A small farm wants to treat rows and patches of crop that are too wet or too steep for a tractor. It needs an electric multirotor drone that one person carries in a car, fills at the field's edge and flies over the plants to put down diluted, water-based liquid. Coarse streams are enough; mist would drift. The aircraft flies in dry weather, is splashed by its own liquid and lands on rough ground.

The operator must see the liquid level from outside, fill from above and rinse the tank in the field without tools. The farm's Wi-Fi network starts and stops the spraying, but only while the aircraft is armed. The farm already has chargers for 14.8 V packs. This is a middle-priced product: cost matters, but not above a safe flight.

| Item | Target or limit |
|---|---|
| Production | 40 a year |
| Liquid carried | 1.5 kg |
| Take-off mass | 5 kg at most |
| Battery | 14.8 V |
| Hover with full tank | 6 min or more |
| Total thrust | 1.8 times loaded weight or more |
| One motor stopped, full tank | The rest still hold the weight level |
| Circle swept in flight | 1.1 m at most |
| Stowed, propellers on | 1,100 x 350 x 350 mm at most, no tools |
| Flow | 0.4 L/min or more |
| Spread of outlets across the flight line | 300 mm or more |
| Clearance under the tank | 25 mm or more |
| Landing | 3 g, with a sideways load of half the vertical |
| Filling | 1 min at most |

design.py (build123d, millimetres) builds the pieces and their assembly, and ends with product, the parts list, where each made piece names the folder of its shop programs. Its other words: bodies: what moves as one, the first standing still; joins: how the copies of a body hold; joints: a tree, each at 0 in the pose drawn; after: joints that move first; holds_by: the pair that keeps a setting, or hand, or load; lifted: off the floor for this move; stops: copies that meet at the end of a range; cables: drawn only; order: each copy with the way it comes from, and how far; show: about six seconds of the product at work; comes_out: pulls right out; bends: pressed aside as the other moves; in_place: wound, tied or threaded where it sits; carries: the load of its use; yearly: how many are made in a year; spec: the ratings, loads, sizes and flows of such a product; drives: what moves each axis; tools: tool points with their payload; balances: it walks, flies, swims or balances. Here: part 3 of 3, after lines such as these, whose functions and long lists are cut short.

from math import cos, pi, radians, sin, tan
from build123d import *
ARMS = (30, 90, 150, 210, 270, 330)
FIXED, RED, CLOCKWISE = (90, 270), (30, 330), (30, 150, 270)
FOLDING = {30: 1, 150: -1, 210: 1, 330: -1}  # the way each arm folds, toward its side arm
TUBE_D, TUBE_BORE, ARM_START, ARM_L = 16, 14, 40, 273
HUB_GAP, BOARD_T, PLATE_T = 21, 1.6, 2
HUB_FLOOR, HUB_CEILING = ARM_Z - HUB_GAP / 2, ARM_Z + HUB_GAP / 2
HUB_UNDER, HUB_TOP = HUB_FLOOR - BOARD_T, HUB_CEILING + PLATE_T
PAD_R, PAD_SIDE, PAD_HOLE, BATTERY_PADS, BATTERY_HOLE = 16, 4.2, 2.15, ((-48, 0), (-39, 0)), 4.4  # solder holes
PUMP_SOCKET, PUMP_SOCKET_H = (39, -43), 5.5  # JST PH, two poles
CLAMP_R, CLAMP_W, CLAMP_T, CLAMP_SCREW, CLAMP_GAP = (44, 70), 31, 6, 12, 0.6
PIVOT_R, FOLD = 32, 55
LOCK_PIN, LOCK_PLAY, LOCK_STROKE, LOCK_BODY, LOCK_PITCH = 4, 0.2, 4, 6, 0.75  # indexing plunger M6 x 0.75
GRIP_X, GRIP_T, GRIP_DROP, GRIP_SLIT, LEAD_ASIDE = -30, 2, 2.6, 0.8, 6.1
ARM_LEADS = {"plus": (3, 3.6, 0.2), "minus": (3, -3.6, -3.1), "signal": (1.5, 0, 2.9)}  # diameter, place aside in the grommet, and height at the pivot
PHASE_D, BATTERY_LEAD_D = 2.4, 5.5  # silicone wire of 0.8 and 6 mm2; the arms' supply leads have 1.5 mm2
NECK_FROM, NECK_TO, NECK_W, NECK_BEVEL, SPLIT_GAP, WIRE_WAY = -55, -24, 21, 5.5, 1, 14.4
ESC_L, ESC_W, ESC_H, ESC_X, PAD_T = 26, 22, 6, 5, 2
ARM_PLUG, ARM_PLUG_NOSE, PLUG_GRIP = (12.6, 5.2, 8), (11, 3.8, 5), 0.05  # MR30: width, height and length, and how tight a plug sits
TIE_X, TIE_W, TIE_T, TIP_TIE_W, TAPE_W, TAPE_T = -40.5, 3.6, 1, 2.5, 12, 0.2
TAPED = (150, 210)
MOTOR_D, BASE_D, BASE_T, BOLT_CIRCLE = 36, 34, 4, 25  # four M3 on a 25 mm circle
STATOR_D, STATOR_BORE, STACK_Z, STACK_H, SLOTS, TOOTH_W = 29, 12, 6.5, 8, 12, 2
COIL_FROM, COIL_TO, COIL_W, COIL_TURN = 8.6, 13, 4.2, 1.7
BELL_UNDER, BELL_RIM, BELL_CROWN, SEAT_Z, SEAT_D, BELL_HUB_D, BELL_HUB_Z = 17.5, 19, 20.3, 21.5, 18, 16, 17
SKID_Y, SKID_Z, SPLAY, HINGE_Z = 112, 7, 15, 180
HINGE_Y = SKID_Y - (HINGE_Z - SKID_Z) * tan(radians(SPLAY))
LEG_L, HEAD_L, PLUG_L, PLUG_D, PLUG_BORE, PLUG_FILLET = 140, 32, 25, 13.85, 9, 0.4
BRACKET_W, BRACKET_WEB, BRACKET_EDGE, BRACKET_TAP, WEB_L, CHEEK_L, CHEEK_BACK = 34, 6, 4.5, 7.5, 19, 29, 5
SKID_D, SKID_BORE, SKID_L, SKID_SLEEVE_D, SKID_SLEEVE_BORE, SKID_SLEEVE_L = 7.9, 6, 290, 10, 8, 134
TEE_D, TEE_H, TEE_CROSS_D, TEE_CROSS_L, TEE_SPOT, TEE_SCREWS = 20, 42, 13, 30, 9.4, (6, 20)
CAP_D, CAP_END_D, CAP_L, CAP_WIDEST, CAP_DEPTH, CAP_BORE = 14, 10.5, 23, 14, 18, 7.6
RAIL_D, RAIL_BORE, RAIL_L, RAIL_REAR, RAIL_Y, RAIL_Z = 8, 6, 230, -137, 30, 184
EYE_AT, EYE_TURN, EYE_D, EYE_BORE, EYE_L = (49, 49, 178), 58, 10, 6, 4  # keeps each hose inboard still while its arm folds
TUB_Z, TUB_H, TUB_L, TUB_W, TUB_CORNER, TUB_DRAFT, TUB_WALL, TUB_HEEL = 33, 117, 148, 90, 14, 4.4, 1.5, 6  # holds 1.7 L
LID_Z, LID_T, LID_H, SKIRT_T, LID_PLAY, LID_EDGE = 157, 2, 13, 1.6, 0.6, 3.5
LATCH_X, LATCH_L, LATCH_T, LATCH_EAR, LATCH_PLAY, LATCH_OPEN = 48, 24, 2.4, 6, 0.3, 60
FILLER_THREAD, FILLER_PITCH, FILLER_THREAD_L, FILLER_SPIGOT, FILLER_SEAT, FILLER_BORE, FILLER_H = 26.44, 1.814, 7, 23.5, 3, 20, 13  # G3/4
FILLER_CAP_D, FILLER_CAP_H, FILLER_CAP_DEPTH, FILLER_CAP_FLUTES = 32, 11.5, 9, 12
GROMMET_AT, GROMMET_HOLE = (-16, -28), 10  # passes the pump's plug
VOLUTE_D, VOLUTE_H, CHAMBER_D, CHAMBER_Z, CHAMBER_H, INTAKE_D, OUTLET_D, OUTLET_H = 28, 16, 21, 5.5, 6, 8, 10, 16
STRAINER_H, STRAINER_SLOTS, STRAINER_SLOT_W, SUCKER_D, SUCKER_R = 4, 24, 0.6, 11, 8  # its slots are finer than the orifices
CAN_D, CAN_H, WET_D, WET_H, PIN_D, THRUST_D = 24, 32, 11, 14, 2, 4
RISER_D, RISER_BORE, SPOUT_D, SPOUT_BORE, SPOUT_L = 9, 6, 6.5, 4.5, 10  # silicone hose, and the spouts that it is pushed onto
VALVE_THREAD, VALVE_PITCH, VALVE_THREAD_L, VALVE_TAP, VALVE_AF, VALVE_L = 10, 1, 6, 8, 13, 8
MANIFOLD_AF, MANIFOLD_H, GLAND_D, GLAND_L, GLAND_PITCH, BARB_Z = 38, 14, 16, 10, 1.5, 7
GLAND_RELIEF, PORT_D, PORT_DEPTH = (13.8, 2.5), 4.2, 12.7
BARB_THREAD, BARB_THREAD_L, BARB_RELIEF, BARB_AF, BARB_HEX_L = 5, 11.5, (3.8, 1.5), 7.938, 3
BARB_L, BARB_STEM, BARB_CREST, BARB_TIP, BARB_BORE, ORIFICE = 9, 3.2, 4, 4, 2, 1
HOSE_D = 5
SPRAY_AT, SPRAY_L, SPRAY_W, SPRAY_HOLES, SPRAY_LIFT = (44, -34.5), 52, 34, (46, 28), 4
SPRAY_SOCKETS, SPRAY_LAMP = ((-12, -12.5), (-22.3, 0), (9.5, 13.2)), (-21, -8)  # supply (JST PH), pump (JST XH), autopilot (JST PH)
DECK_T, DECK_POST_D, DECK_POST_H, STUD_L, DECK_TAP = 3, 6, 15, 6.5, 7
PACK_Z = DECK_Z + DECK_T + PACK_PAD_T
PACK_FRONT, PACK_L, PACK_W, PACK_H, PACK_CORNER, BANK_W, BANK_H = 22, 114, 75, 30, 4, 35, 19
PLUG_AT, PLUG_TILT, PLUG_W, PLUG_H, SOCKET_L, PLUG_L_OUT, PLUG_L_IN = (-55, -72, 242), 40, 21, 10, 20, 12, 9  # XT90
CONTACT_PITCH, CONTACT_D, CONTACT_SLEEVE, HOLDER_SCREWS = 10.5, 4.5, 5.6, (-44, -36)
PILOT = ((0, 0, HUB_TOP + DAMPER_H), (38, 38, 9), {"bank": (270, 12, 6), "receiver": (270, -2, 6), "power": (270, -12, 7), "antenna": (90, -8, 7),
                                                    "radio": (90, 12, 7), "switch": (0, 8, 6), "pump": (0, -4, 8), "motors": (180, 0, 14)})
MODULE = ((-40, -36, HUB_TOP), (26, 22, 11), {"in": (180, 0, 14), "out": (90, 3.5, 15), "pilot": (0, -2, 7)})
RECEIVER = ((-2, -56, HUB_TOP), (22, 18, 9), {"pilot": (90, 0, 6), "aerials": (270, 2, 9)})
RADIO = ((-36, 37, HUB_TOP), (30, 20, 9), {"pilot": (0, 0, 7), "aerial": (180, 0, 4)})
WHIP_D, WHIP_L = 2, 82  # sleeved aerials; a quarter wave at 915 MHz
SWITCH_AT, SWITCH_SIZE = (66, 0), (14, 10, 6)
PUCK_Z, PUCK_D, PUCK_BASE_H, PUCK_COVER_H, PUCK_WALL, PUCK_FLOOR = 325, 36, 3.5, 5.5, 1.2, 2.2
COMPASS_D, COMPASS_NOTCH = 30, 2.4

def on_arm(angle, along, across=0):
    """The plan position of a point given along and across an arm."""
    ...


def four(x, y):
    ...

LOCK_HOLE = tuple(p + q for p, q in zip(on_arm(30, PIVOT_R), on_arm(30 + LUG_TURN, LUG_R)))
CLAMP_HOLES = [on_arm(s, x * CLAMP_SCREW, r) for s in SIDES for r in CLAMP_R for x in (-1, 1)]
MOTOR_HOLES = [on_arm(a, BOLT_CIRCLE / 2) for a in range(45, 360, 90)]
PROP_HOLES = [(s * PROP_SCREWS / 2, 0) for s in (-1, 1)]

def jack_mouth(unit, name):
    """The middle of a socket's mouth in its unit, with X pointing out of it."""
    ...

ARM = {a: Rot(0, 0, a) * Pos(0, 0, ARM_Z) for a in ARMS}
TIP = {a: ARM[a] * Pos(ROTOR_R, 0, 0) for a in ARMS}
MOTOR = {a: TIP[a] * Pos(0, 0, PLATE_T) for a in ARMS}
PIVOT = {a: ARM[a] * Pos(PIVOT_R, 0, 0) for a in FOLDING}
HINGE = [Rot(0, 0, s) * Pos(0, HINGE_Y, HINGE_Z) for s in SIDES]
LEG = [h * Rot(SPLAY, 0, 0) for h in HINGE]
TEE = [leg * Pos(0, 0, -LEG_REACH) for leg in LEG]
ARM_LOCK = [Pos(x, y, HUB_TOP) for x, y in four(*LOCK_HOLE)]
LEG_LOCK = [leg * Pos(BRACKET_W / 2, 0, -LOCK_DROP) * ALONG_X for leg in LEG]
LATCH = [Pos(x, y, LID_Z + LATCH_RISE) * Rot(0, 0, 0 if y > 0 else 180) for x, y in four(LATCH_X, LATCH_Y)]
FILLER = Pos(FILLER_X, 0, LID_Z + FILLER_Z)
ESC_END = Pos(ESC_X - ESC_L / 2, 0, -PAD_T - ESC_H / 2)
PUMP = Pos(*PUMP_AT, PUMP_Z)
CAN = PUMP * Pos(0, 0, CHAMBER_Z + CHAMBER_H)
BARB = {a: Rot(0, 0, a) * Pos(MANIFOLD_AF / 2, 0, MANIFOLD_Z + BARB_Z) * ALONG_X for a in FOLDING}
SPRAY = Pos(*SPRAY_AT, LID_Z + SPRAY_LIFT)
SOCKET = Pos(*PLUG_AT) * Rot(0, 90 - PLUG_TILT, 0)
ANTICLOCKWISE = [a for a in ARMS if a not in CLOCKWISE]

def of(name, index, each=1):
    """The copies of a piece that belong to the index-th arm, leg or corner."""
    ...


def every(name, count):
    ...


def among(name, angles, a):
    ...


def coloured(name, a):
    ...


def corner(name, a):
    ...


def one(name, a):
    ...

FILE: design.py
def propeller_of(a):
    return among("Clockwise propeller", CLOCKWISE, a) if a in CLOCKWISE else among("Anticlockwise propeller", ANTICLOCKWISE, a)


def wraps_of(a):
    """Tape and tie on a mount's neck, in the order in which they go on."""
    if a in TAPED:
        return [among("Hose tape", TAPED, a), among("Rear hose tie", TAPED, a)]
    return [among("Front hose tie", RED, a) if a in RED else among("Neck tie", FIXED, a)]


def at(place, x=0, y=0, z=0):
    return [round(v, 3) for v in (place * Pos(x, y, z)).position]


def way(place, x=0, y=0, z=0):
    return [round(v, 5) for v in ((place * Pos(x, y, z)).position - place.position).normalized()]


def put(copies, direction, travel):
    return {"put": [copies] if isinstance(copies, str) else copies, "from": direction, "travel": travel}


UP, DOWN, WORLD = [0, 0, 1], [0, 0, -1], Pos()
CORNER = dict(zip(FOLDING, range(4)))
RAIL_HANGERS = ["Left rail hanger-1", "Right rail hanger-2", "Left rail hanger-2", "Right rail hanger-1"]


def arm_body(a):
    return f"arm {a}" if a in FOLDING else "frame"


def motor_of(a):
    """Three fixed parts, then three that turn."""
    return [one(n, a) for n in ("Motor base", "Stator core", "Stator winding", "Motor bell", "Magnet ring", "Motor shaft")]


def arm_copies(a):
    i = ARMS.index(a)
    return [*[one(n, a) for n in ("Arm tube", "Lead grommet", "Motor plate", "Controller pad", "Speed controller", "Arm plug", "Tip tie")], *motor_of(a)[:3],
            *[c for n in ("Mount screw", "Plate screw", "Motor screw") for c in of(n, i, 4)],
            coloured("motor mount", a), coloured("mount cap", a), corner("Arm root", a), *wraps_of(a)]


def rotor_copies(a):
    return [*motor_of(a)[3:], one("Propeller cap", a), propeller_of(a), *of("Propeller screw", ARMS.index(a), 2)]


def leg_copies(i):
    return [c for n, each in (("Leg root", 1), ("Leg pin", 1), ("Leg tube", 1), ("Leg plug", 1), ("Tee", 1), ("Tee screw", 2),
                              ("Skid sleeve", 1), ("Skid tube", 1), ("Skid cap", 2)) for c in of(n, i, each)]


def plunger(limb, k):
    return [f"{limb} lock body-{k + 1}", f"{limb} lock pin-{k + 1}"]


def arm_joins(a):
    mount, cap, tube = coloured("motor mount", a), coloured("mount cap", a), one("Arm tube", a)
    joins = [[tube, mount, "clamp"], [tube, cap, "clamp"], [one("Tip tie", a), mount, "tie"], [one("Lead grommet", a), tube, "press"],
             [one("Controller pad", a), one("Motor plate", a), "glue"], [one("Speed controller", a), one("Controller pad", a), "glue"],
             [one("Arm plug", a), one("Speed controller", a), "press"],  # its sprung contacts hold it, and fingers pull it out
             [wraps_of(a)[0], cap, "glue" if a in TAPED else "tie"]]
    if a in TAPED:
        joins.append([*wraps_of(a)[::-1], "tie"])
    if a in FOLDING:
        joins.append([tube, corner("Arm root", a), "glue"])
    else:
        i = FIXED.index(a)
        joins += [[*of("Clamp dowel", i), of("Lower clamp", i, 2)[0], "press"], *[[tube, c, "clamp"] for half in ("Lower clamp", "Upper clamp") for c in of(half, i, 2)]]
    return joins


def leg_joins(i):
    root, tube, sleeve, skid, bracket = [f"{n}-{i + 1}" for n in ("Leg root", "Leg tube", "Skid sleeve", "Skid tube", "Leg bracket")]
    return [[root, tube, "glue"], [f"Leg pin-{i + 1}", root, "glue"], [sleeve, skid, "glue"], *[[c, bracket, "glue"] for c in of("Friction washer", i, 2)],
            [f"Leg plug-{i + 1}", tube, "glue"], [f"Tee-{i + 1}", sleeve, "glue"], [f"Tee-{i + 1}", tube, "glue"], [plunger("Leg", i)[0], bracket, "glue"],
            *[[c, skid, "press"] for c in of("Skid cap", i, 2)]]


def corner_joins(a):
    k = CORNER[a]
    bush, rail = f"Rail bush-{k + 1}", f"Rail-{k // 2 + 1}"
    return [*[[c, corner("Park clip", a), "press"] for c in of("Park insert", k, 2)],
            *[[c, RAIL_HANGERS[k], "press"] for c in of("Hanger insert", k, 2)],
            [bush, RAIL_HANGERS[k], "glue"], [rail, bush, "press"], [rail, f"Tank hanger-{k + 1}", "clamp"],
            [f"Tank hanger-{k + 1}", "Lid-1", "glue"],  # bedded in sealant, which shuts the screw's hole
            [f"Latch pin-{k + 1}", "Lid-1", "press"],
            [f"Damper-{k + 1}", "Top plate-1", "glue"], ["Autopilot case-1", f"Damper-{k + 1}", "glue"]]


def side_arm_steps(a):
    """The clamps slide into the closed hub, the inner pair from the side, behind the park clips, and are screwed loosely to the leg's bracket;
    the tube goes in up to its dowel, and they are drawn tight."""
    i, outward, aside = FIXED.index(a), way(ARM[a], 1), way(ARM[a], y=1)
    (inner, outer), upper, bracket = of("Lower clamp", i, 2), of("Upper clamp", i, 2), f"Leg bracket-{i + 1}"
    screws = of("Upper clamp screw", 0, 2) + every("Mast screw", 2) if i == 0 else every("Upper clamp screw", 6)[2:]
    mast_foot = [fitted("Mast foot-1", (every("Mast spacer", 2), UP)), put("@Mast foot-1", UP, 10)] if i == 0 else []
    return [fitted(inner, (of("Clamp dowel", i), DOWN)), put(f"@{inner}", aside, 85), put(upper[0], aside, 85), put([outer, upper[1]], outward, 20),
            fitted(bracket, *[(c, way(HINGE[i], s), 3) for c, s in zip(of("Friction washer", i, 2), (-1, 1))]),
            put(f"@{bracket}", DOWN, 20), *mast_foot, put(screws, UP, 40), put(one("Arm tube", a), outward, 45)]


def folding_arm_steps(a):
    """Tube, root and clip slide into the closed hub together, and are screwed at once."""
    k, outward, inward = CORNER[a], way(ARM[a], 1), way(ARM[a], -1)
    steps = [{"put": [one("Arm tube", a)]}, put(corner("Arm clip", a), inward, 45), put(corner("Arm root", a), inward, 35), put(corner("Pivot sleeve", a), UP, 25)]
    return [{"group": f"arm {a}", "steps": steps}, put(f"@arm {a}", outward, 60),
            put(of("Pivot washer", k), UP, 5), put(of("Pivot screw", k), UP, 35), put(of("Pivot washer", k + 4), DOWN, 10), put(of("Pivot nut", k), DOWN, 10),
            fitted(RAIL_HANGERS[k], (of("Hanger insert", k, 2), UP), (of("Rail bush", k), [-1 if k in (0, 3) else 1, 0, 0])),
            put(f"@{RAIL_HANGERS[k]}", DOWN, 20), put(of("Clip screw", k, 2), UP, 35), put(plunger("Arm", k), UP, 12)]


def tip_steps(a):
    """Motor, controller and mount are built aside, go onto the arm as one, and are plugged in."""
    i, outward = ARMS.index(a), way(ARM[a], 1)
    motor = [{"put": motor_of(a)}, put(one("Motor plate", a), DOWN, 6), put(of("Motor screw", i, 4), DOWN, 10),
             put(one("Controller pad", a), DOWN, 6), put(one("Speed controller", a), DOWN, 6)]
    steps = [{"put": [coloured("motor mount", a)]}, {"group": f"motor {a}", "steps": motor}, put(f"@motor {a}", UP, 20), put(of("Plate screw", i, 4), UP, 32)]
    return [put(one("Lead grommet", a), outward, 10), {"group": f"tip {a}", "steps": steps}, put(f"@tip {a}", outward, 35),
            put(coloured("mount cap", a), UP, 25), put(of("Mount screw", i, 4), UP, 25),
            {"put": [one("Arm plug", a)], "path": [[-(ARM_PLUG_NOSE[2] + 0.4) * v for v in outward], [0, 0, -20]]},
            *[{"put": [c], "in_place": "tied"} for c in (one("Tip tie", a), *wraps_of(a))]]


def leg_steps(i):
    along = lambda x=0, y=0, z=0: way(LEG[i], x, y, z)
    skid = [{"put": of("Skid tube", i)}, put(of("Skid sleeve", i), along(x=1), SKID_L), put(of("Tee", i), along(x=1), SKID_L),
            *[put(c, along(x=s), CAP_L) for c, s in zip(of("Skid cap", i, 2), (1, -1))]]
    steps = [{"put": of("Leg root", i)}, put(of("Leg tube", i), along(z=-1), PLUG_L + 5), put(of("Leg pin", i), along(x=1), 20),
             put(of("Leg plug", i), along(z=-1), 30), {"group": f"skid {i}", "steps": skid}, put(f"@skid {i}", along(z=-1), TEE_H),
             put(of("Tee screw", i, 2), along(y=-1), 15)]
    return [{"group": f"leg {i}", "steps": steps}, put(f"@leg {i}", along(z=-1), 40),
            put(of("Hinge screw", i), along(x=1), 40), put(of("Hinge nut", i), along(x=-1), 8), put(plunger("Leg", i), along(x=1), 20)]


def fitted(piece, *inserts):
    """A piece with its inserts or grommets, each given as (copies, direction) or (copies, direction, travel)."""
    return {"group": piece, "steps": [{"put": [piece]}, *[put(*(*insert, 8)[:3]) for insert in inserts]]}


def lead(d, finish, *points):
    """A cable through (body, place, point, direction), each in its place's coordinates."""
    return {"d": d, "finish": finish, "through": [[body, at(place, *p), way(place, *v)] for body, place, p, v in points]}


def fixed(*points):
    return [("frame", WORLD, p, v) for p, v in points]

def signal_start(a):
    """From the autopilot's motor socket down into the hub, and round to its arm."""
    side, rank, level = (1 if a < 180 else -1), (min(a, 360 - a) - 30) / 60, HUB_CEILING - 6
    y = side * (1 + 2 * rank)
    onward = [[((-17, y, level), (1, 0, 0)), ((4, y + side, level), (1, side * 0.3, 0))], [((-17, y, level), (1, 0, 0)), ((0, side * 14, level), (0, side, 0))],
              [((-19.5, side * 11, level - 0.5), (0.2, side, -0.2))]][round(rank)]
    return [leaves(PILOT, "motors", -y), *fixed(((-24.3, y, HUB_TOP + 2.5), DOWN), ((-24, y, HUB_CEILING), DOWN), *onward)]


def arm_leads(a):
    """Power and signal pass the pivot on the inside of the fold, so that folding only slackens them, and end in the arm's plug; three phases go up to the stator."""
    body, hub, tip, s, out, leads = arm_body(a), ARM[a], TIP[a], FOLDING.get(a, 1), (1, 0, 0), []
    pad = lambda side: [("frame", hub, (PAD_R, side * PAD_SIDE, -HUB_GAP / 2), UP)]
    for name, finish, start in (("plus", "red silicone", pad(s)), ("minus", "black silicone", pad(-s)), ("signal", "white plastic", signal_start(a))):
        d, aside, up = ARM_LEADS[name]
        leads.append(lead(d, finish, *start, ("frame", hub, (PIVOT_R - 1, s * LEAD_ASIDE, up), out), (body, hub, (ARM_START + 5, s * 3.6, up), out),
                          (body, tip, (GRIP_X - 20, aside, -GRIP_DROP), out), (body, tip, (GRIP_X + GRIP_T, aside, -GRIP_DROP), out),
                          (body, tip * ESC_END, (-ARM_PLUG[2], aside, 0), out)))
    outer, low, top = ESC_X + ESC_L / 2, -PAD_T - ESC_H + PHASE_D / 2, PLATE_T + STACK_Z - COIL_TURN - 1.6
    for y in (-PHASE_D - 0.1, 0, PHASE_D + 0.1):
        leads.append(lead(PHASE_D, "black silicone", (body, tip, (outer, y, low), out), (body, tip, (outer + (top - low) / 2, y, (top + low) / 2), UP),
                          (body, tip, (BASE_D / 2, y, top), (-1, 0, 0))))
    return leads


# Each hose: where its spiral starts and ends, its turns (negative: left-handed), and its free end from the rotor's axis (point, direction)
HOSES = {30: (112, 266, 2, (((-11, 0, -34), (1, 0, -0.9)), ((10, 0, -63), (0.2, 0, -1)), ((7, 0, -93), (-0.2, 0, -1)))),
         150: (108, 266, -2, (((-10, 6, -24), (1, 0.4, -0.5)), ((10, 14, -39), (1, 0.3, -1.1)), ((21, 18, -58), (0.4, 0.1, -1)))),
         210: (108, 278, -5, (((-10, 0, -28), (1, 0, -1)), ((3, 0, -50), (0.4, 0, -1)))),
         330: (108, 266, 1, (((-12, 6, -27), (1, 0.5, -1.1)), ((-7, 10, -48), (-0.05, 0, -1)), ((-11, 7, -66), (-0.2, -0.2, -1))))}


def hose(a):
    """It lies still from its barb to the eye on the rail hanger, which is midway between the open and the folded arm, so that the fold doesn't pull it."""
    start, end, turns, tail = HOSES[a]
    body, r, steps = arm_body(a), (TUBE_D + HOSE_D) / 2 + 0.3, 6 * abs(turns)
    hand, rise = turns / abs(turns), (end - start) / (2 * pi * abs(turns))
    quarter = lambda x, y, z: [u * v for u, v in zip((*four(1, 1)[CORNER[a]], 1), (x, y, z))]
    points = [*[("frame", BARB[a], (0, 0, z), UP) for z in (BARB_HEX_L + 1, BARB_HEX_L + BARB_L)],
              *fixed((quarter(41, 30, EYE_AT[2] - 4), quarter(0.6, 1, 0.4)), (quarter(*EYE_AT), quarter(*on_arm(EYE_TURN, 1), 0))),
              (body, ARM[a], (start + 6 - 3 * abs(turns), 0, -r - 1.5), (1, 0, 0.15))]
    for t in [k * pi / 3 for k in range(1, steps)]:
        points.append((body, ARM[a], (start + rise * t, hand * r * sin(t), -r * cos(t)), (rise, hand * r * cos(t), r * sin(t))))
    under = -(NECK_W + HOSE_D) / 2 - 0.1
    points += [(body, TIP[a], (x, 0, under), (1, 0, 0)) for x in (NECK_FROM + 2, TIE_X + TAPE_W / 2)]
    return lead(HOSE_D, "translucent white silicone", *points, *[(body, TIP[a], p, v) for p, v in tail])


def leaves(unit, name, aside=0, sense=1):
    """A cable's point in a unit's socket."""
    return "frame", Pos(*unit[0]) * jack_mouth(unit, name), (0, aside, 0), (sense, 0, 0)


def enters(unit, name, aside=0):
    return leaves(unit, name, aside, -1)


def battery_leads():
    """Pack to plug, socket to power module, and module to the power plate; then on from the plate to the spray board, pin 1 (plus) to pin 1."""
    leads, d, lying = [], BATTERY_LEAD_D, at(jack_mouth(MODULE, "out"))[2] + HUB_TOP
    for s, finish, pad in ((-1, "red silicone", BATTERY_PADS[0]), (1, "black silicone", BATTERY_PADS[1])):
        pole = s * CONTACT_PITCH / 2
        leads += [lead(d, finish, ("frame", SOCKET, (0, pole, SOCKET_L + PLUG_L_OUT), UP),
                       *fixed(((-13 - 2 * s, PLUG_AT[1] + pole - 4, 267), (1, 0, -0.1)), ((5 - pole, -PACK_L / 2, 258), (0.3, 1, -0.4)))),
                  lead(d, finish, ("frame", SOCKET, (0, pole, 0), DOWN), *fixed(((-73 + 3.5 * s, -54, 225), (0, 1, -0.3))), enters(MODULE, "in", 3.2 * s)),
                  lead(d, finish, leaves(MODULE, "out", -s * 4.5),
                       *fixed(((pad[0], -16.5, lying), (0, 1, 0)), ((*pad, lying - 16.5), DOWN), ((*pad, HUB_FLOOR), DOWN))),
                  lead(3, "red silicone", *fixed(((PUMP_SOCKET[0] + 1.6 * s, PUMP_SOCKET[1], HUB_UNDER - PUMP_SOCKET_H), DOWN)), on_spray_board(0, 1.6 * s))]
    return leads


def on_spray_board(socket, aside=0):
    x, y = SPRAY_SOCKETS[socket]
    return "frame", SPRAY, (x + aside, y, BOARD_T), DOWN


def aerials():
    """The receiver's two whips stand out sideways at right angles to each other, and the telemetry whip stands up behind the pack, all clear of the plates."""
    (x, y, z), (_, width, _) = RECEIVER[:2]
    whips = [lead(WHIP_D, "grey plastic", leaves(RECEIVER, "aerials", 2.5 * s),
                  *fixed(((s * 8, y - width / 2 - 13, z + 7), (s, -1, 0.3)), ((s * 44, y - width / 2 - 49, z + 18), (s, -1, 0.3)))) for s in (-1, 1)]
    foot, lean = (RADIO[0][0] - RADIO[1][0] / 2 - 22, RADIO[0][1], z + 15), on_arm(20, 0, 1)
    rising = (lean[0], 0, lean[1])
    return [*whips, lead(WHIP_D, "grey plastic", leaves(RADIO, "aerial"), *fixed((foot, rising), ([p + WHIP_L * v for p, v in zip(foot, rising)], rising)))]


def hub_leads():
    deck_gap, mast, link = HUB_TOP + 8, CLAMP_R[1], [p + q for p, q in zip(SPRAY_AT, SPRAY_SOCKETS[2])]
    return [
        lead(2, "white plastic", *fixed(((-9, -PACK_L / 2, PACK_Z + PACK_H + 11), (0, -1, 0)), ((1, -68, PACK_Z + PACK_H + 12), (1, -0.3, -0.2)), ((20, -70, PACK_Z + PACK_H - 4), DOWN),
                                        ((13, -70, PACK_Z - 2), (-0.2, 0, -1)), ((12, -60, deck_gap), (0, 1, 0))), enters(PILOT, "bank")),
        lead(2.5, "black plastic", *fixed(((COMPASS_D / 2 - 1, mast, PUCK_Z + 2.8), (1, 0, 0)), ((PUCK_D / 2 - 0.5, mast, PUCK_Z + 2.8), (1, 0, 0)),
                                          ((PUCK_D / 2 + 6.5, mast, PUCK_Z - 5), (-0.1, 0, -1)),
                                          ((6, mast, PUCK_Z - 30), (-0.4, 0, -1)), ((4, mast, PACK_Z + 25), DOWN), ((8, mast - 3, PACK_Z - 2), (0, -0.2, -1)),
                                          ((8, 56, deck_gap + 1), (0, -1, 0))), enters(PILOT, "antenna")),
        lead(2, "black plastic", leaves(RECEIVER, "pilot"), enters(PILOT, "receiver")),
        lead(2, "black plastic", leaves(RADIO, "pilot"), enters(PILOT, "radio")),
        lead(2, "red plastic", leaves(MODULE, "pilot"), enters(PILOT, "power")),
        lead(1.6, "black plastic", *fixed(((SWITCH_AT[0] - SWITCH_SIZE[0] / 2, 0, HUB_TOP + 3), (-1, 0, 0))), enters(PILOT, "switch")),
        lead(2, "orange plastic", leaves(PILOT, "pump"),
             *fixed(((40, -3, HUB_TOP - 2), DOWN), ((40, -3, HUB_UNDER - 1), DOWN), ((link[0] - 4, link[1] + 6, LID_Z + 19), (0.6, -0.7, -0.7))), on_spray_board(2)),
        lead(3, "black rubber", *fixed((at(CAN, z=CAN_H), UP), ((-24, -2, 102), (-0.8, 1, 0)), ((-52, 12, 80), (-0.5, -0.2, -1)), ((-56, -16, 62), (0.4, -1, 0)),
                                       ((-32, -32, 92), (0.5, 0, 1)), ((*GROMMET_AT, LID_Z - 20), UP), ((*GROMMET_AT, LID_Z + 3), UP),
                                       ((-2, -29, LID_Z + 16), (1, -0.1, 0.2)), ((11, -32, LID_Z + 19), (1, -0.3, 0))), on_spray_board(1))]


def made(folder, material, finish, **more):
    return {"folder": folder, "material": material, "finish": finish, **more}


def bought(name, material, finish, grams, **more):
    return {"bought": name, "material": material, "finish": finish, "grams": grams, **more}


def thread(male, d, pitch, start, end):
    return {"male": male, "d": d, "pitch": pitch, "from": list(start), "to": list(end)}


LAMINATE, ALUMINIUM, CARBON, NYLON = "phenolic laminate", "aluminium 6061-T6", "#1c1c1e plastic", "black plastic"
MOTOR_UNIT = "brushless outrunner motor 2808, 700 rpm/V, 14.8 V 22 A, balanced, with its bearings"
PUMP_UNIT = "submersible pump, 0.2 bar, with brushless motor 12 V 5 W and pull-off strainer"
ARM_PLUNGER, LEG_PLUNGER = [f"spring indexing plunger, {kind}, pin 4, stroke 4" for kind in ("M6 x 0.75 for thin plate", "plain 6 mm body")]
XT90_MALE, XT90_FEMALE = [f"XT90 connector, {kind}, 90 A, 180 A peak" for kind in ("male", "female")]
CARBON_TUBES = {"Arm tube": (TUBE_D, TUBE_BORE, ARM_L), "Leg tube": (TUBE_D, TUBE_BORE, LEG_L), "Skid tube": (SKID_D, SKID_BORE, SKID_L),
                "Skid sleeve": (SKID_SLEEVE_D, SKID_SLEEVE_BORE, SKID_SLEEVE_L), "Rail": (RAIL_D, RAIL_BORE, RAIL_L)}
CARBON_DENSITY = 1.55e-3
UNITS_SOLD_AS = {"Autopilot": ("autopilot 5 V 2 W with gyroscopes, accelerometers and barometer", "dark grey", 16),
                 "Power module": ("power module 200 A with 5.3 V 2.25 A regulator", "black", 16),
                 "Receiver": ("radio receiver 2.4 GHz 5 V with two whip aerials", "grey", 4), "Telemetry radio": ("telemetry radio 915 MHz 5 V with whip aerial", "black", 7)}
HOVER_TURNS, THRUST, LANDING = 8, 14, 63  # newtons from each rotor at full throttle, and on each leg in a 3 g landing
LOCKS_OUT = dict.fromkeys([*[f"arm lock {a}" for a in FOLDING], "lock 1", "lock 2"], LOCK_STROKE)
FOLDED = {**{f"fold {a}": FOLD for a in FOLDING}, "leg 1": 90 - SPLAY, "leg 2": 90 - SPLAY}

product = {
    "name": "Six-rotor crop-spraying drone",
    "yearly": 40,
    "pieces": {
        "Power plate": made("power_plate", "FR4", "black plastic"),
        "Spray board": made("spray_board", "FR4", "blue plastic"),  # both boards get a conformal coat once their leads are on
        "Top plate": made("top_plate", LAMINATE, CARBON, threads=[thread(False, LOCK_BODY, LOCK_PITCH, (*p, PLATE_T), (*p, 0)) for p in four(*LOCK_HOLE)]),
        "Deck": made("deck", LAMINATE, CARBON),
        "Motor plate": made("motor_plate", LAMINATE, CARBON),
        "Mast": made("mast", "aluminium 7075-T6", "black anodised"),
        # Printed nylon is dyed, and the lid is sealed, after printing
        **{f"{colour} {name}": made(name.replace(" ", "_"), "PA12", finish)
           for name in ("motor mount", "mount cap") for colour, finish in (("Red", "#c41e30 plastic"), ("Black", NYLON))},
        **{name: made(name.lower().replace(" ", "_"), "PA12", NYLON, flexible=True) for name in ("Arm clip", "Park clip")},
        **{name: made(name.lower().replace(" ", "_"), "PA12", NYLON)
           for name in ("Arm root", "Leg plug", "Tee", "Left rail hanger", "Right rail hanger", "Mast foot", "Antenna base")},
        **{name: made(name.lower().replace(" ", "_"), "PA12", "white plastic") for name in ("Lid", "Tub latch", "Tank hanger", "Plug holder", "Antenna cover")},
        "Upper clamp": made("upper_clamp", ALUMINIUM, "black anodised"),
        "Lower clamp": made("lower_clamp", ALUMINIUM, "black anodised"),
        "Leg root": made("leg_root", ALUMINIUM, "black anodised"),
        "Leg bracket": made("leg_bracket", ALUMINIUM, "black anodised", threads=[
            thread(False, 3, 0.5, (x, y - HINGE_Y, HUB_UNDER - HINGE_Z), (x, y - HINGE_Y, HUB_UNDER - HINGE_Z - BRACKET_TAP + 1.5)) for x, y in CLAMP_HOLES[:4]]),
        "Pivot sleeve": made("pivot_sleeve", "brass C360", "brass"),
        "Propeller cap": made("propeller_cap", "aluminium 5052-H32", "aluminium"),
        "Mast cone": made("mast_cone", ALUMINIUM, "#9c1c24 anodised"),
        "Controller pad": made("controller_pad", "foam", "dark grey foam"),
        "Pack pad": made("pack_pad", "foam", "dark grey foam"),
        "Lid gasket": made("lid_gasket", "foam", "white foam"),
        "Damper": made("damper", "foam", "dark grey foam"),
        **{name: made(name.lower().replace(" ", "_"), "rubber EPDM", "black rubber") for name in ("Lead grommet", "Friction washer", "Skid cap", "Rail bush", "Manifold seal")},
        "Tub": made("tub", "PP", "translucent white plastic"),
        "Filler neck": made("filler_neck", "PVC", "white plastic", threads=[thread(True, FILLER_THREAD, FILLER_PITCH, (0, 0, FILLER_H), (0, 0, FILLER_H - FILLER_THREAD_L))]),
        "Manifold": made("manifold", "PVC", "white plastic", threads=[thread(True, GLAND_D, GLAND_PITCH, (0, 0, -GLAND_L), (0, 0, -GLAND_RELIEF[1])),
                                                                     thread(False, VALVE_THREAD, VALVE_PITCH, (0, 0, -GLAND_L), (0, 0, VALVE_TAP - GLAND_L)), *[
            thread(False, BARB_THREAD, 0.8, (*on_arm(a, MANIFOLD_AF / 2), BARB_Z), (*on_arm(a, MANIFOLD_AF / 2 - PORT_DEPTH), BARB_Z)) for a in FOLDING]]),
        "Hose barb": made("hose_barb", "brass C360", "brass", threads=[thread(True, BARB_THREAD, 0.8, (0, 0, -BARB_THREAD_L), (0, 0, -BARB_RELIEF[1]))]),

        # The shop has no carbon-fibre stock: the tubes come cut to length from their maker, those of arms and legs with their slot and holes
        **{name: bought(f"roll-wrapped carbon-fibre tube {d} x {bore} x {length}", "carbon fibre", CARBON, round(CARBON_DENSITY * pi / 4 * (d ** 2 - bore ** 2) * length, 1))
           for name, (d, bore, length) in CARBON_TUBES.items()},
        "Motor base": bought(MOTOR_UNIT, "aluminium", "black anodised", 11, threads=[thread(False, 3, 0.5, (*p, 0), (*p, BASE_T)) for p in MOTOR_HOLES]),
        "Stator core": bought(MOTOR_UNIT, "electrical steel M270-35A", "dark green paint", 18),
        "Stator winding": bought(MOTOR_UNIT, "copper", "copper", 13),
        "Motor bell": bought(MOTOR_UNIT, "aluminium", "black anodised", 6, threads=[thread(False, 3, 0.5, (*p, SEAT_Z), (*p, BELL_HUB_Z)) for p in PROP_HOLES]),
        "Magnet ring": bought(MOTOR_UNIT, "steel", "black paint", 23),
        "Motor shaft": bought(MOTOR_UNIT, "stainless steel 420", "stainless steel", 3),
        "Clockwise propeller": bought("carbon propeller 12 x 4.5, clockwise", "carbon fibre", "#2a2a2c plastic", 15),
        "Anticlockwise propeller": bought("carbon propeller 12 x 4.5, anticlockwise", "carbon fibre", "#2a2a2c plastic", 15),
        "Speed controller": bought("brushless speed controller 30 A, 2 to 4 cells, bidirectional DShot, with MR30 socket", "plastic", "black plastic", 12),
        "Arm plug": bought("MR30 plug, three poles, 15 A, 30 A peak", "PA6", "black plastic", 2),
        "Pump stator": bought(PUMP_UNIT, "ABS", "white plastic", 38),
        "Pump rotor": bought(PUMP_UNIT, "ferrite", "dark grey plastic", 6),
        "Volute": bought(PUMP_UNIT, "ABS", NYLON, 6),
        "Strainer": bought(PUMP_UNIT, "ABS", NYLON, 2),
        "Riser": bought("silicone hose 6 x 9", "silicone", "translucent white silicone", 10, tube=RISER_D),
        "Check valve": bought("anti-drip check valve M10 x 1 to 6 mm hose, opening at 30 mbar", "PP", "white plastic", 3,
                              threads=[thread(True, VALVE_THREAD, VALVE_PITCH, (0, 0, VALVE_THREAD_L), (0, 0, 0))]),
        "Filler cap": bought("screw cap G3/4 with seal and breather membrane", "PP", "white plastic", 4,
                             threads=[thread(False, FILLER_THREAD, FILLER_PITCH, (0, 0, 0), (0, 0, FILLER_CAP_DEPTH))]),
        "Arm lock body": bought(ARM_PLUNGER, "steel", "blackened steel", 1.5, threads=[thread(True, LOCK_BODY, LOCK_PITCH, (0, 0, -PLATE_T), (0, 0, 0))]),
        "Arm lock pin": bought(ARM_PLUNGER, "steel", "blackened steel", 2),
        "Leg lock body": bought(LEG_PLUNGER, "steel", "blackened steel", 2.5),
        "Leg lock pin": bought(LEG_PLUNGER, "steel", "blackened steel", 3),
        "Mast spacer": bought("round spacer 5 x 3.2 x 5", "aluminium", "aluminium", 0.2),
        "Flight pack": bought("lithium-polymer battery 14.8 V 6 Ah 25 C with protection and thermistor", "plastic", "#f1efe4 plastic", 600),
        "Avionics pack": bought("lithium power bank 5 V 2 A 4 Ah with protection and thermistor", "plastic", "black plastic", 130),
        "Pack strap": bought("hook-and-loop strap 25 x 300", "fabric", "#eef2dc fabric", 7),
        "Battery socket": bought(XT90_MALE, "PA6", "#e8a820 plastic", 3),
        "Socket pin": bought(XT90_MALE, "brass", "gold", 2.4),
        "Battery plug": bought(XT90_FEMALE, "PA6", "#e8a820 plastic", 3.4),
        "Plug contact": bought(XT90_FEMALE, "brass", "gold", 1.6),
        **{f"{unit} {part}": bought(sold_as, material, finish, share * grams) for unit, (sold_as, colour, grams) in UNITS_SOLD_AS.items()
           for part, material, finish, share in (("case", "ABS", f"{colour} plastic", 0.25), ("board", "FR4", "dark green plastic", 0.75))},
        "Arming switch": bought("arming switch with lamp 3.3 V", "plastic", "dark red plastic", 2),
        "Satellite receiver": bought("GNSS receiver with compass 5 V", "ceramic", "tan plastic", 10),
        "Deck post": bought("hexagon spacer M3 x 15, male-female", "aluminium", "black anodised", 1.3,
                            threads=[thread(True, 3, 0.5, (0, 0, 0), (0, 0, -STUD_L)), thread(False, 3, 0.5, (0, 0, DECK_POST_H), (0, 0, DECK_POST_H - DECK_TAP))]),
        "Manifold nut": bought("gland lock nut M16 x 1.5", "PA6", "white plastic", 0.9, threads=[thread(False, GLAND_D, GLAND_PITCH, (0, 0, 0), (0, 0, 5))]),
        "Grommet": bought("slit grommet 2.5 x 10 x 2", "rubber EPDM", "black rubber", 0.6),
        "Slot grommet": bought("oval grommet 26 x 19 x 2", "rubber EPDM", "black rubber", 0.5),
        "Tip tie": bought("cable tie 2.5 x 100", "PA6", "white plastic", 0.2, flexible=True),
        **{name: bought("cable tie 3.6 x 140", "PA6", "white plastic", 0.4, flexible=True) for name in ("Neck tie", "Front hose tie", "Rear hose tie")},
        "Hose tape": bought("adhesive PVC tape 12 mm", "PVC", "#3f7fc0 plastic", 0.3, flexible=True),
        # Screws in metal threads take threadlocker
        **{name: {"bought": size, "finish": "blackened steel"} for size, names in {
            "ISO7380 M3x6": ("Motor screw", "Park screw"), "ISO7380 M3x8": ("Deck screw",), "ISO7380 M3x10": ("Propeller screw",),
            "ISO7380 M3x30": ("Upper clamp screw", "Clip screw", "Pivot screw"), "ISO4762 M3x35": ("Hinge screw", "Mast screw"),
            "TAPPING 2.2x9.5": ("Mount screw", "Tee screw", "Pinch screw", "Holder screw")}.items() for name in names},
        **{name: {"bought": size} for size, names in {
            "TAPPING 2.2x6.5": ("Plate screw", "Board screw"), "ISO10511 M3": ("Pivot nut", "Hinge nut"), "ISO7089 M3": ("Pivot washer",),
            "INSERT M3x5": ("Park insert", "Hanger insert"), "ISO2338 2.5x6": ("Clamp dowel",)}.items() for name in names},
        "Latch pin": bought("grooved pin ISO 8742 2.5 x 24", "stainless steel 304", "stainless steel", 0.9),
        "Leg pin": {"bought": "ISO2338 3x16", "material": "stainless steel 304", "finish": "stainless steel"},
        "Lid screw": {"bought": "TAPPING 2.9x9.5", "material": "stainless steel 304", "finish": "stainless steel"},
    },
    "bodies": {
        "frame": ["Power plate-1"],
        **{f"arm {a}": arm_copies(a) for a in FOLDING},
        **{f"rotor {a}": rotor_copies(a) for a in ARMS},
        **{f"leg {i + 1}": leg_copies(i) for i in (0, 1)},
        **{f"lock {i + 1}": of("Leg lock pin", i) for i in (0, 1)},
        **{f"arm lock {a}": [corner("Arm lock pin", a)] for a in FOLDING},
        **{f"latch {k + 1}": of("Tub latch", k) for k in range(4)},
        "filler cap": ["Filler cap-1"],
        "impeller": ["Pump rotor-1"],
    },
    # Pads, dampers, tape and the units on the top plate are stuck on with their own adhesive, and the barbs' threads are sealed
    "joins": [
        *[j for a in ARMS for j in arm_joins(a)], *[j for i in (0, 1) for j in leg_joins(i)], *[j for a in FOLDING for j in corner_joins(a)],
        ["Lid gasket-1", "Lid-1", "glue"], ["Grommet-1", "Lid-1", "snap"], ["Filler neck-1", "Lid-1", "glue"],
        ["Slot grommet-1", "Top plate-1", "snap"],
        ["Riser-1", "Check valve-1", "press"], ["Riser-1", "Volute-1", "press"],
        ["Strainer-1", "Tub-1", "rests"],  # on its suckers
        *[[c, "Mast foot-1", "glue"] for c in every("Mast spacer", 2)],
        *[[f"{name}-1", "Top plate-1", "glue"] for name in ("Power module case", "Receiver case", "Telemetry radio case", "Arming switch")],
        ["Pack pad-1", "Flight pack-1", "glue"],
        *[["Pack strap-1", c, "tie"] for c in ("Deck-1", "Flight pack-1", "Avionics pack-1")],  # shut by hook and loop, not by a knot
        ["Battery socket-1", "Plug holder-1", "glue"],
        ["Battery plug-1", "Battery socket-1", "press"],  # its sprung contacts hold it, and a hand pulls it out
        ["Mast-1", "Mast foot-1", "glue"], ["Mast cone-1", "Mast-1", "glue"], ["Antenna base-1", "Mast cone-1", "glue"],
        ["Satellite receiver-1", "Antenna base-1", "glue"], ["Antenna cover-1", "Antenna base-1", "glue"],
    ],
    "joints": [
        # The plunger locks an open arm by itself, and the arm clip takes up its play; the park clip holds a folded one
        *[{"name": f"fold {a}", "type": "hinge", "on": "frame", "moves": f"arm {a}", "at": at(PIVOT[a]), "axis": [0, 0, s], "range": [0, FOLD],
           "after": {f"arm lock {a}": LOCK_STROKE}, "holds_by": [corner("Arm clip", a), one("Arm tube", a)]} for a, s in FOLDING.items()],
        *[{"name": f"arm lock {a}", "type": "slide", "on": "frame", "moves": f"arm lock {a}", "at": at(ARM_LOCK[k]), "axis": UP,
           "range": [0, LOCK_STROKE], "holds_by": plunger("Arm", k)} for a, k in CORNER.items()],
        *[{"name": f"rotor {a}", "type": "hinge", "on": arm_body(a), "moves": f"rotor {a}", "at": at(MOTOR[a]), "axis": UP} for a in ARMS],
        *[{"name": f"lock {i + 1}", "type": "slide", "on": "frame", "moves": f"lock {i + 1}", "at": at(LEG_LOCK[i]), "axis": way(LEG[i], 1),
           "range": [0, LOCK_STROKE], "holds_by": plunger("Leg", i)} for i in (0, 1)],
        *[{"name": f"leg {i + 1}", "type": "hinge", "on": "frame", "moves": f"leg {i + 1}", "at": at(HINGE[i]), "axis": way(HINGE[i], 1), "range": [0, 90 - SPLAY],
           "after": {f"lock {i + 1}": LOCK_STROKE}, "lifted": True, "holds_by": [f"Friction washer-{2 * i + 1}", f"Leg root-{i + 1}"]} for i in (0, 1)],
        *[{"name": f"latch {k + 1}", "type": "hinge", "on": "frame", "moves": f"latch {k + 1}", "at": at(place), "axis": way(place, 1), "range": [0, LATCH_OPEN],
           "holds_by": [f"Tub latch-{k + 1}", "Tub-1"]} for k, place in enumerate(LATCH)],
        {"name": "filler", "type": "screw", "on": "frame", "moves": "filler cap", "at": at(FILLER), "axis": UP, "pitch": FILLER_PITCH, "range": [0, 360 * 5], "comes_out": True},
        {"name": "pump", "type": "hinge", "on": "frame", "moves": "impeller", "at": at(CAN), "axis": UP},
    ],
    "stops": [
        *[{"joint": f"fold {a}", "at": end, "between": [one("Arm tube", a), corner(clip, a)]} for a in FOLDING for end, clip in ((0, "Arm clip"), (FOLD, "Park clip"))],
        *[{"joint": f"leg {i + 1}", "at": end, "between": [f"Leg root-{i + 1}", f"Leg bracket-{i + 1}"]} for i in (0, 1) for end in (0, 90 - SPLAY)],
        *[{"joint": f"latch {k + 1}", "at": end, "between": [f"Tub latch-{k + 1}", "Lid-1"]} for k in range(4) for end in (0, LATCH_OPEN)],
    ],
    "bends": [[corner(clip, a), one("Arm tube", a)] for a in FOLDING for clip in ("Arm clip", "Park clip")],
    # 700 rpm/V gives 0.0136 N m an ampere: 0.18 N m at 13 A, 0.3 N m at 22 A; 7,500 rpm under load
    "drives": [
        *[{"joint": f"rotor {a}", "by": [one("Stator core", a), one("Magnet ring", a)], "rated": 0.18, "peak": 0.3, "speed": 45000} for a in ARMS],
        {"joint": "pump", "by": ["Pump stator-1", "Pump rotor-1"], "rated": 0.005, "peak": 0.008, "speed": 36000},
    ],
    "tools": [{"on": "Tub-1", "at": [0, 0, TUB_Z + TUB_H / 2], "payload_kg": 1.5}],
    "balances": True,
    # 14.8 V, flight pack (150 A), 38 A in hover, 78 A at the drives' rating and 132 A at their peak: 6 mm2 leads, XT90 plug (the hard stop), 200 A power module,
    #   power plate, then two 1.5 mm2 leads through each arm to the MR30 plug of its 30 A controller, and three 0.8 mm2 phases to its motor (22 A at most).
    #   The controllers sense back-EMF: there are no encoders or brakes. The pack's own protection guards this path; a fuse in it could drop the aircraft.
    # 14.8 V, power plate, 0.6 A behind a 2 A fuse: two thin leads in red sleeves, plus on pin 1 at both ends, to the spray board, which has a 1.5 A fuse,
    #   a diode against a wrong lead, 12 V for the pump (twin lead through the grommet, on a plug of another kind) and 3.3 V for its Wi-Fi module.
    #   The orange lead brings the autopilot's pump command and its armed line, without which the 12 V regulator is off.
    # 5.3 V, power module, 2.25 A: autopilot, and from it the receiver, telemetry radio, satellite receiver and arming switch.
    # 5 V, avionics pack, 2 A: white lead to the autopilot's second supply input.
    # A white signal lead runs from the autopilot to each controller and brings back its motor's speed; the arming switch and the radio's kill channel cut all six, and the pump by the armed line.
    "cables": [*[c for a in ARMS for c in arm_leads(a)], *battery_leads(), *hub_leads(), *aerials(), *[hose(a) for a in FOLDING]],
    "order": [
        {"put": ["Power plate-1"]},
        *[step for a, k in CORNER.items() for park in [corner("Park clip", a)]
          for step in (fitted(park, *zip(of("Park insert", k, 2), (UP, DOWN))), put(f"@{park}", UP, 25), put(of("Park screw", k), DOWN, 10))],
        fitted("Top plate-1", ("Slot grommet-1", UP)), put("@Top plate-1", UP, 30), put(every("Deck post", 4), UP, 25),
        *[step for a in FIXED for step in side_arm_steps(a)],
        *[step for a in FOLDING for step in folding_arm_steps(a)],
        *[step for i in (0, 1) for step in leg_steps(i)],
        *[step for a in ARMS for step in tip_steps(a)],
        put(every("Damper", 4), UP, 10), *[put([f"{unit} case-1", f"{unit} board-1"], UP, 25) for unit in UNITS_SOLD_AS], put("Arming switch-1", UP, 25),
        {"group": "deck", "steps": [{"put": ["Deck-1"]}, put("Plug holder-1", UP, 10), put(every("Holder screw", 2), DOWN, 10),
                                    put(["Battery socket-1", *every("Socket pin", 2)], way(SOCKET, z=1), 20)]},
        put("@deck", UP, 20), put(every("Deck screw", 4), UP, 15),
        {"group": "antenna", "steps": [{"put": ["Mast-1"]}, put("Mast cone-1", UP, 15), put("Antenna base-1", UP, 10),
                                       put("Satellite receiver-1", UP, 10), put("Antenna cover-1", UP, 10)]},
        put("@antenna", UP, 30),
        {"group": "lid", "steps": [
            {"put": ["Lid-1"]}, put("Lid gasket-1", DOWN, 15), put(["Grommet-1", "Filler neck-1"], UP, 8),
            put(every("Tank hanger", 4), UP, 10), put(every("Lid screw", 4), DOWN, 30), put("Manifold seal-1", UP, 5),
            {"group": "manifold", "steps": [{"put": ["Manifold-1"]}, *[put(corner("Hose barb", a), way(ARM[a], 1), 18) for a in FOLDING]]},
            put("@manifold", UP, 20), put("Manifold nut-1", DOWN, 30), put("Spray board-1", UP, 15), put(every("Board screw", 4), UP, 15), put("Check valve-1", DOWN, 30)]},
        {"group": "tank", "steps": [
            {"put": ["Tub-1"]}, put(["Strainer-1", "Volute-1", "Pump stator-1", "Pump rotor-1"], UP, 130), put("Riser-1", UP, 110), put("@lid", UP, 30),
            *[step for k, (x, _) in enumerate(four(1, 1)) for step in (put(of("Tub latch", k), way(LATCH[k], y=1), 15), put(of("Latch pin", k), [x, 0, 0], 30))],
            put("Filler cap-1", UP, 15)]},
        put("@tank", DOWN, 190), put(every("Rail", 2), [-1, 0, 0], RAIL_L),
        put(of("Pinch screw", 0, 2), [0, 1, 0], 12), put(of("Pinch screw", 1, 2), [0, -1, 0], 12),
        {"group": "pack", "steps": [{"put": ["Flight pack-1"]}, put("Pack pad-1", DOWN, 10)]},
        put("@pack", UP, 40), put("Avionics pack-1", [1, 0, 0], 100), {"put": ["Pack strap-1"], "in_place": "tied"},
        put(["Battery plug-1", *every("Plug contact", 2)], way(SOCKET, z=1), 15),
        put([propeller_of(a) for a in ARMS], UP, 15), put(every("Propeller cap", 6), UP, 10), put(every("Propeller screw", 12), UP, 15),
    ],
    "show": [
        {"move": {f"rotor {a}": (-360 if a in CLOCKWISE else 360) for a in ARMS}, "seconds": 0.7},
        {"move": {"pump": 360 * HOVER_TURNS, **{f"rotor {a}": (-360 if a in CLOCKWISE else 360) * HOVER_TURNS for a in ARMS}},
         "seconds": 3, "steady": True},
        {"move": LOCKS_OUT, "seconds": 0.5},
        {"move": FOLDED, "seconds": 1},
        {"move": dict.fromkeys(FOLDED, 0), "seconds": 0.9},
        {"move": dict.fromkeys(LOCKS_OUT, 0), "seconds": 0.4},
    ],
    "carries": [{"on": ["Tub-1"], "newtons": 15}],
    "spec": {
        "grams": 2800,
        "volts": 14.8,
        "flows": [{"of": "water", "bar": 0.1, "in": at(PUMP, y=INTAKE_D, z=STRAINER_H - 1.4), "out": at(BARB[a], z=BARB_HEX_L + BARB_L - 1), "bore": ORIFICE} for a in FOLDING],
        "loads": [*[{"on": coloured("motor mount", a), "newtons": THRUST, "way": UP, "at": at(TIP[a])} for a in (30, 90)],
                  {"on": "Skid tube-1", "newtons": LANDING, "way": UP, "at": at(TEE[0])}],
    },
}
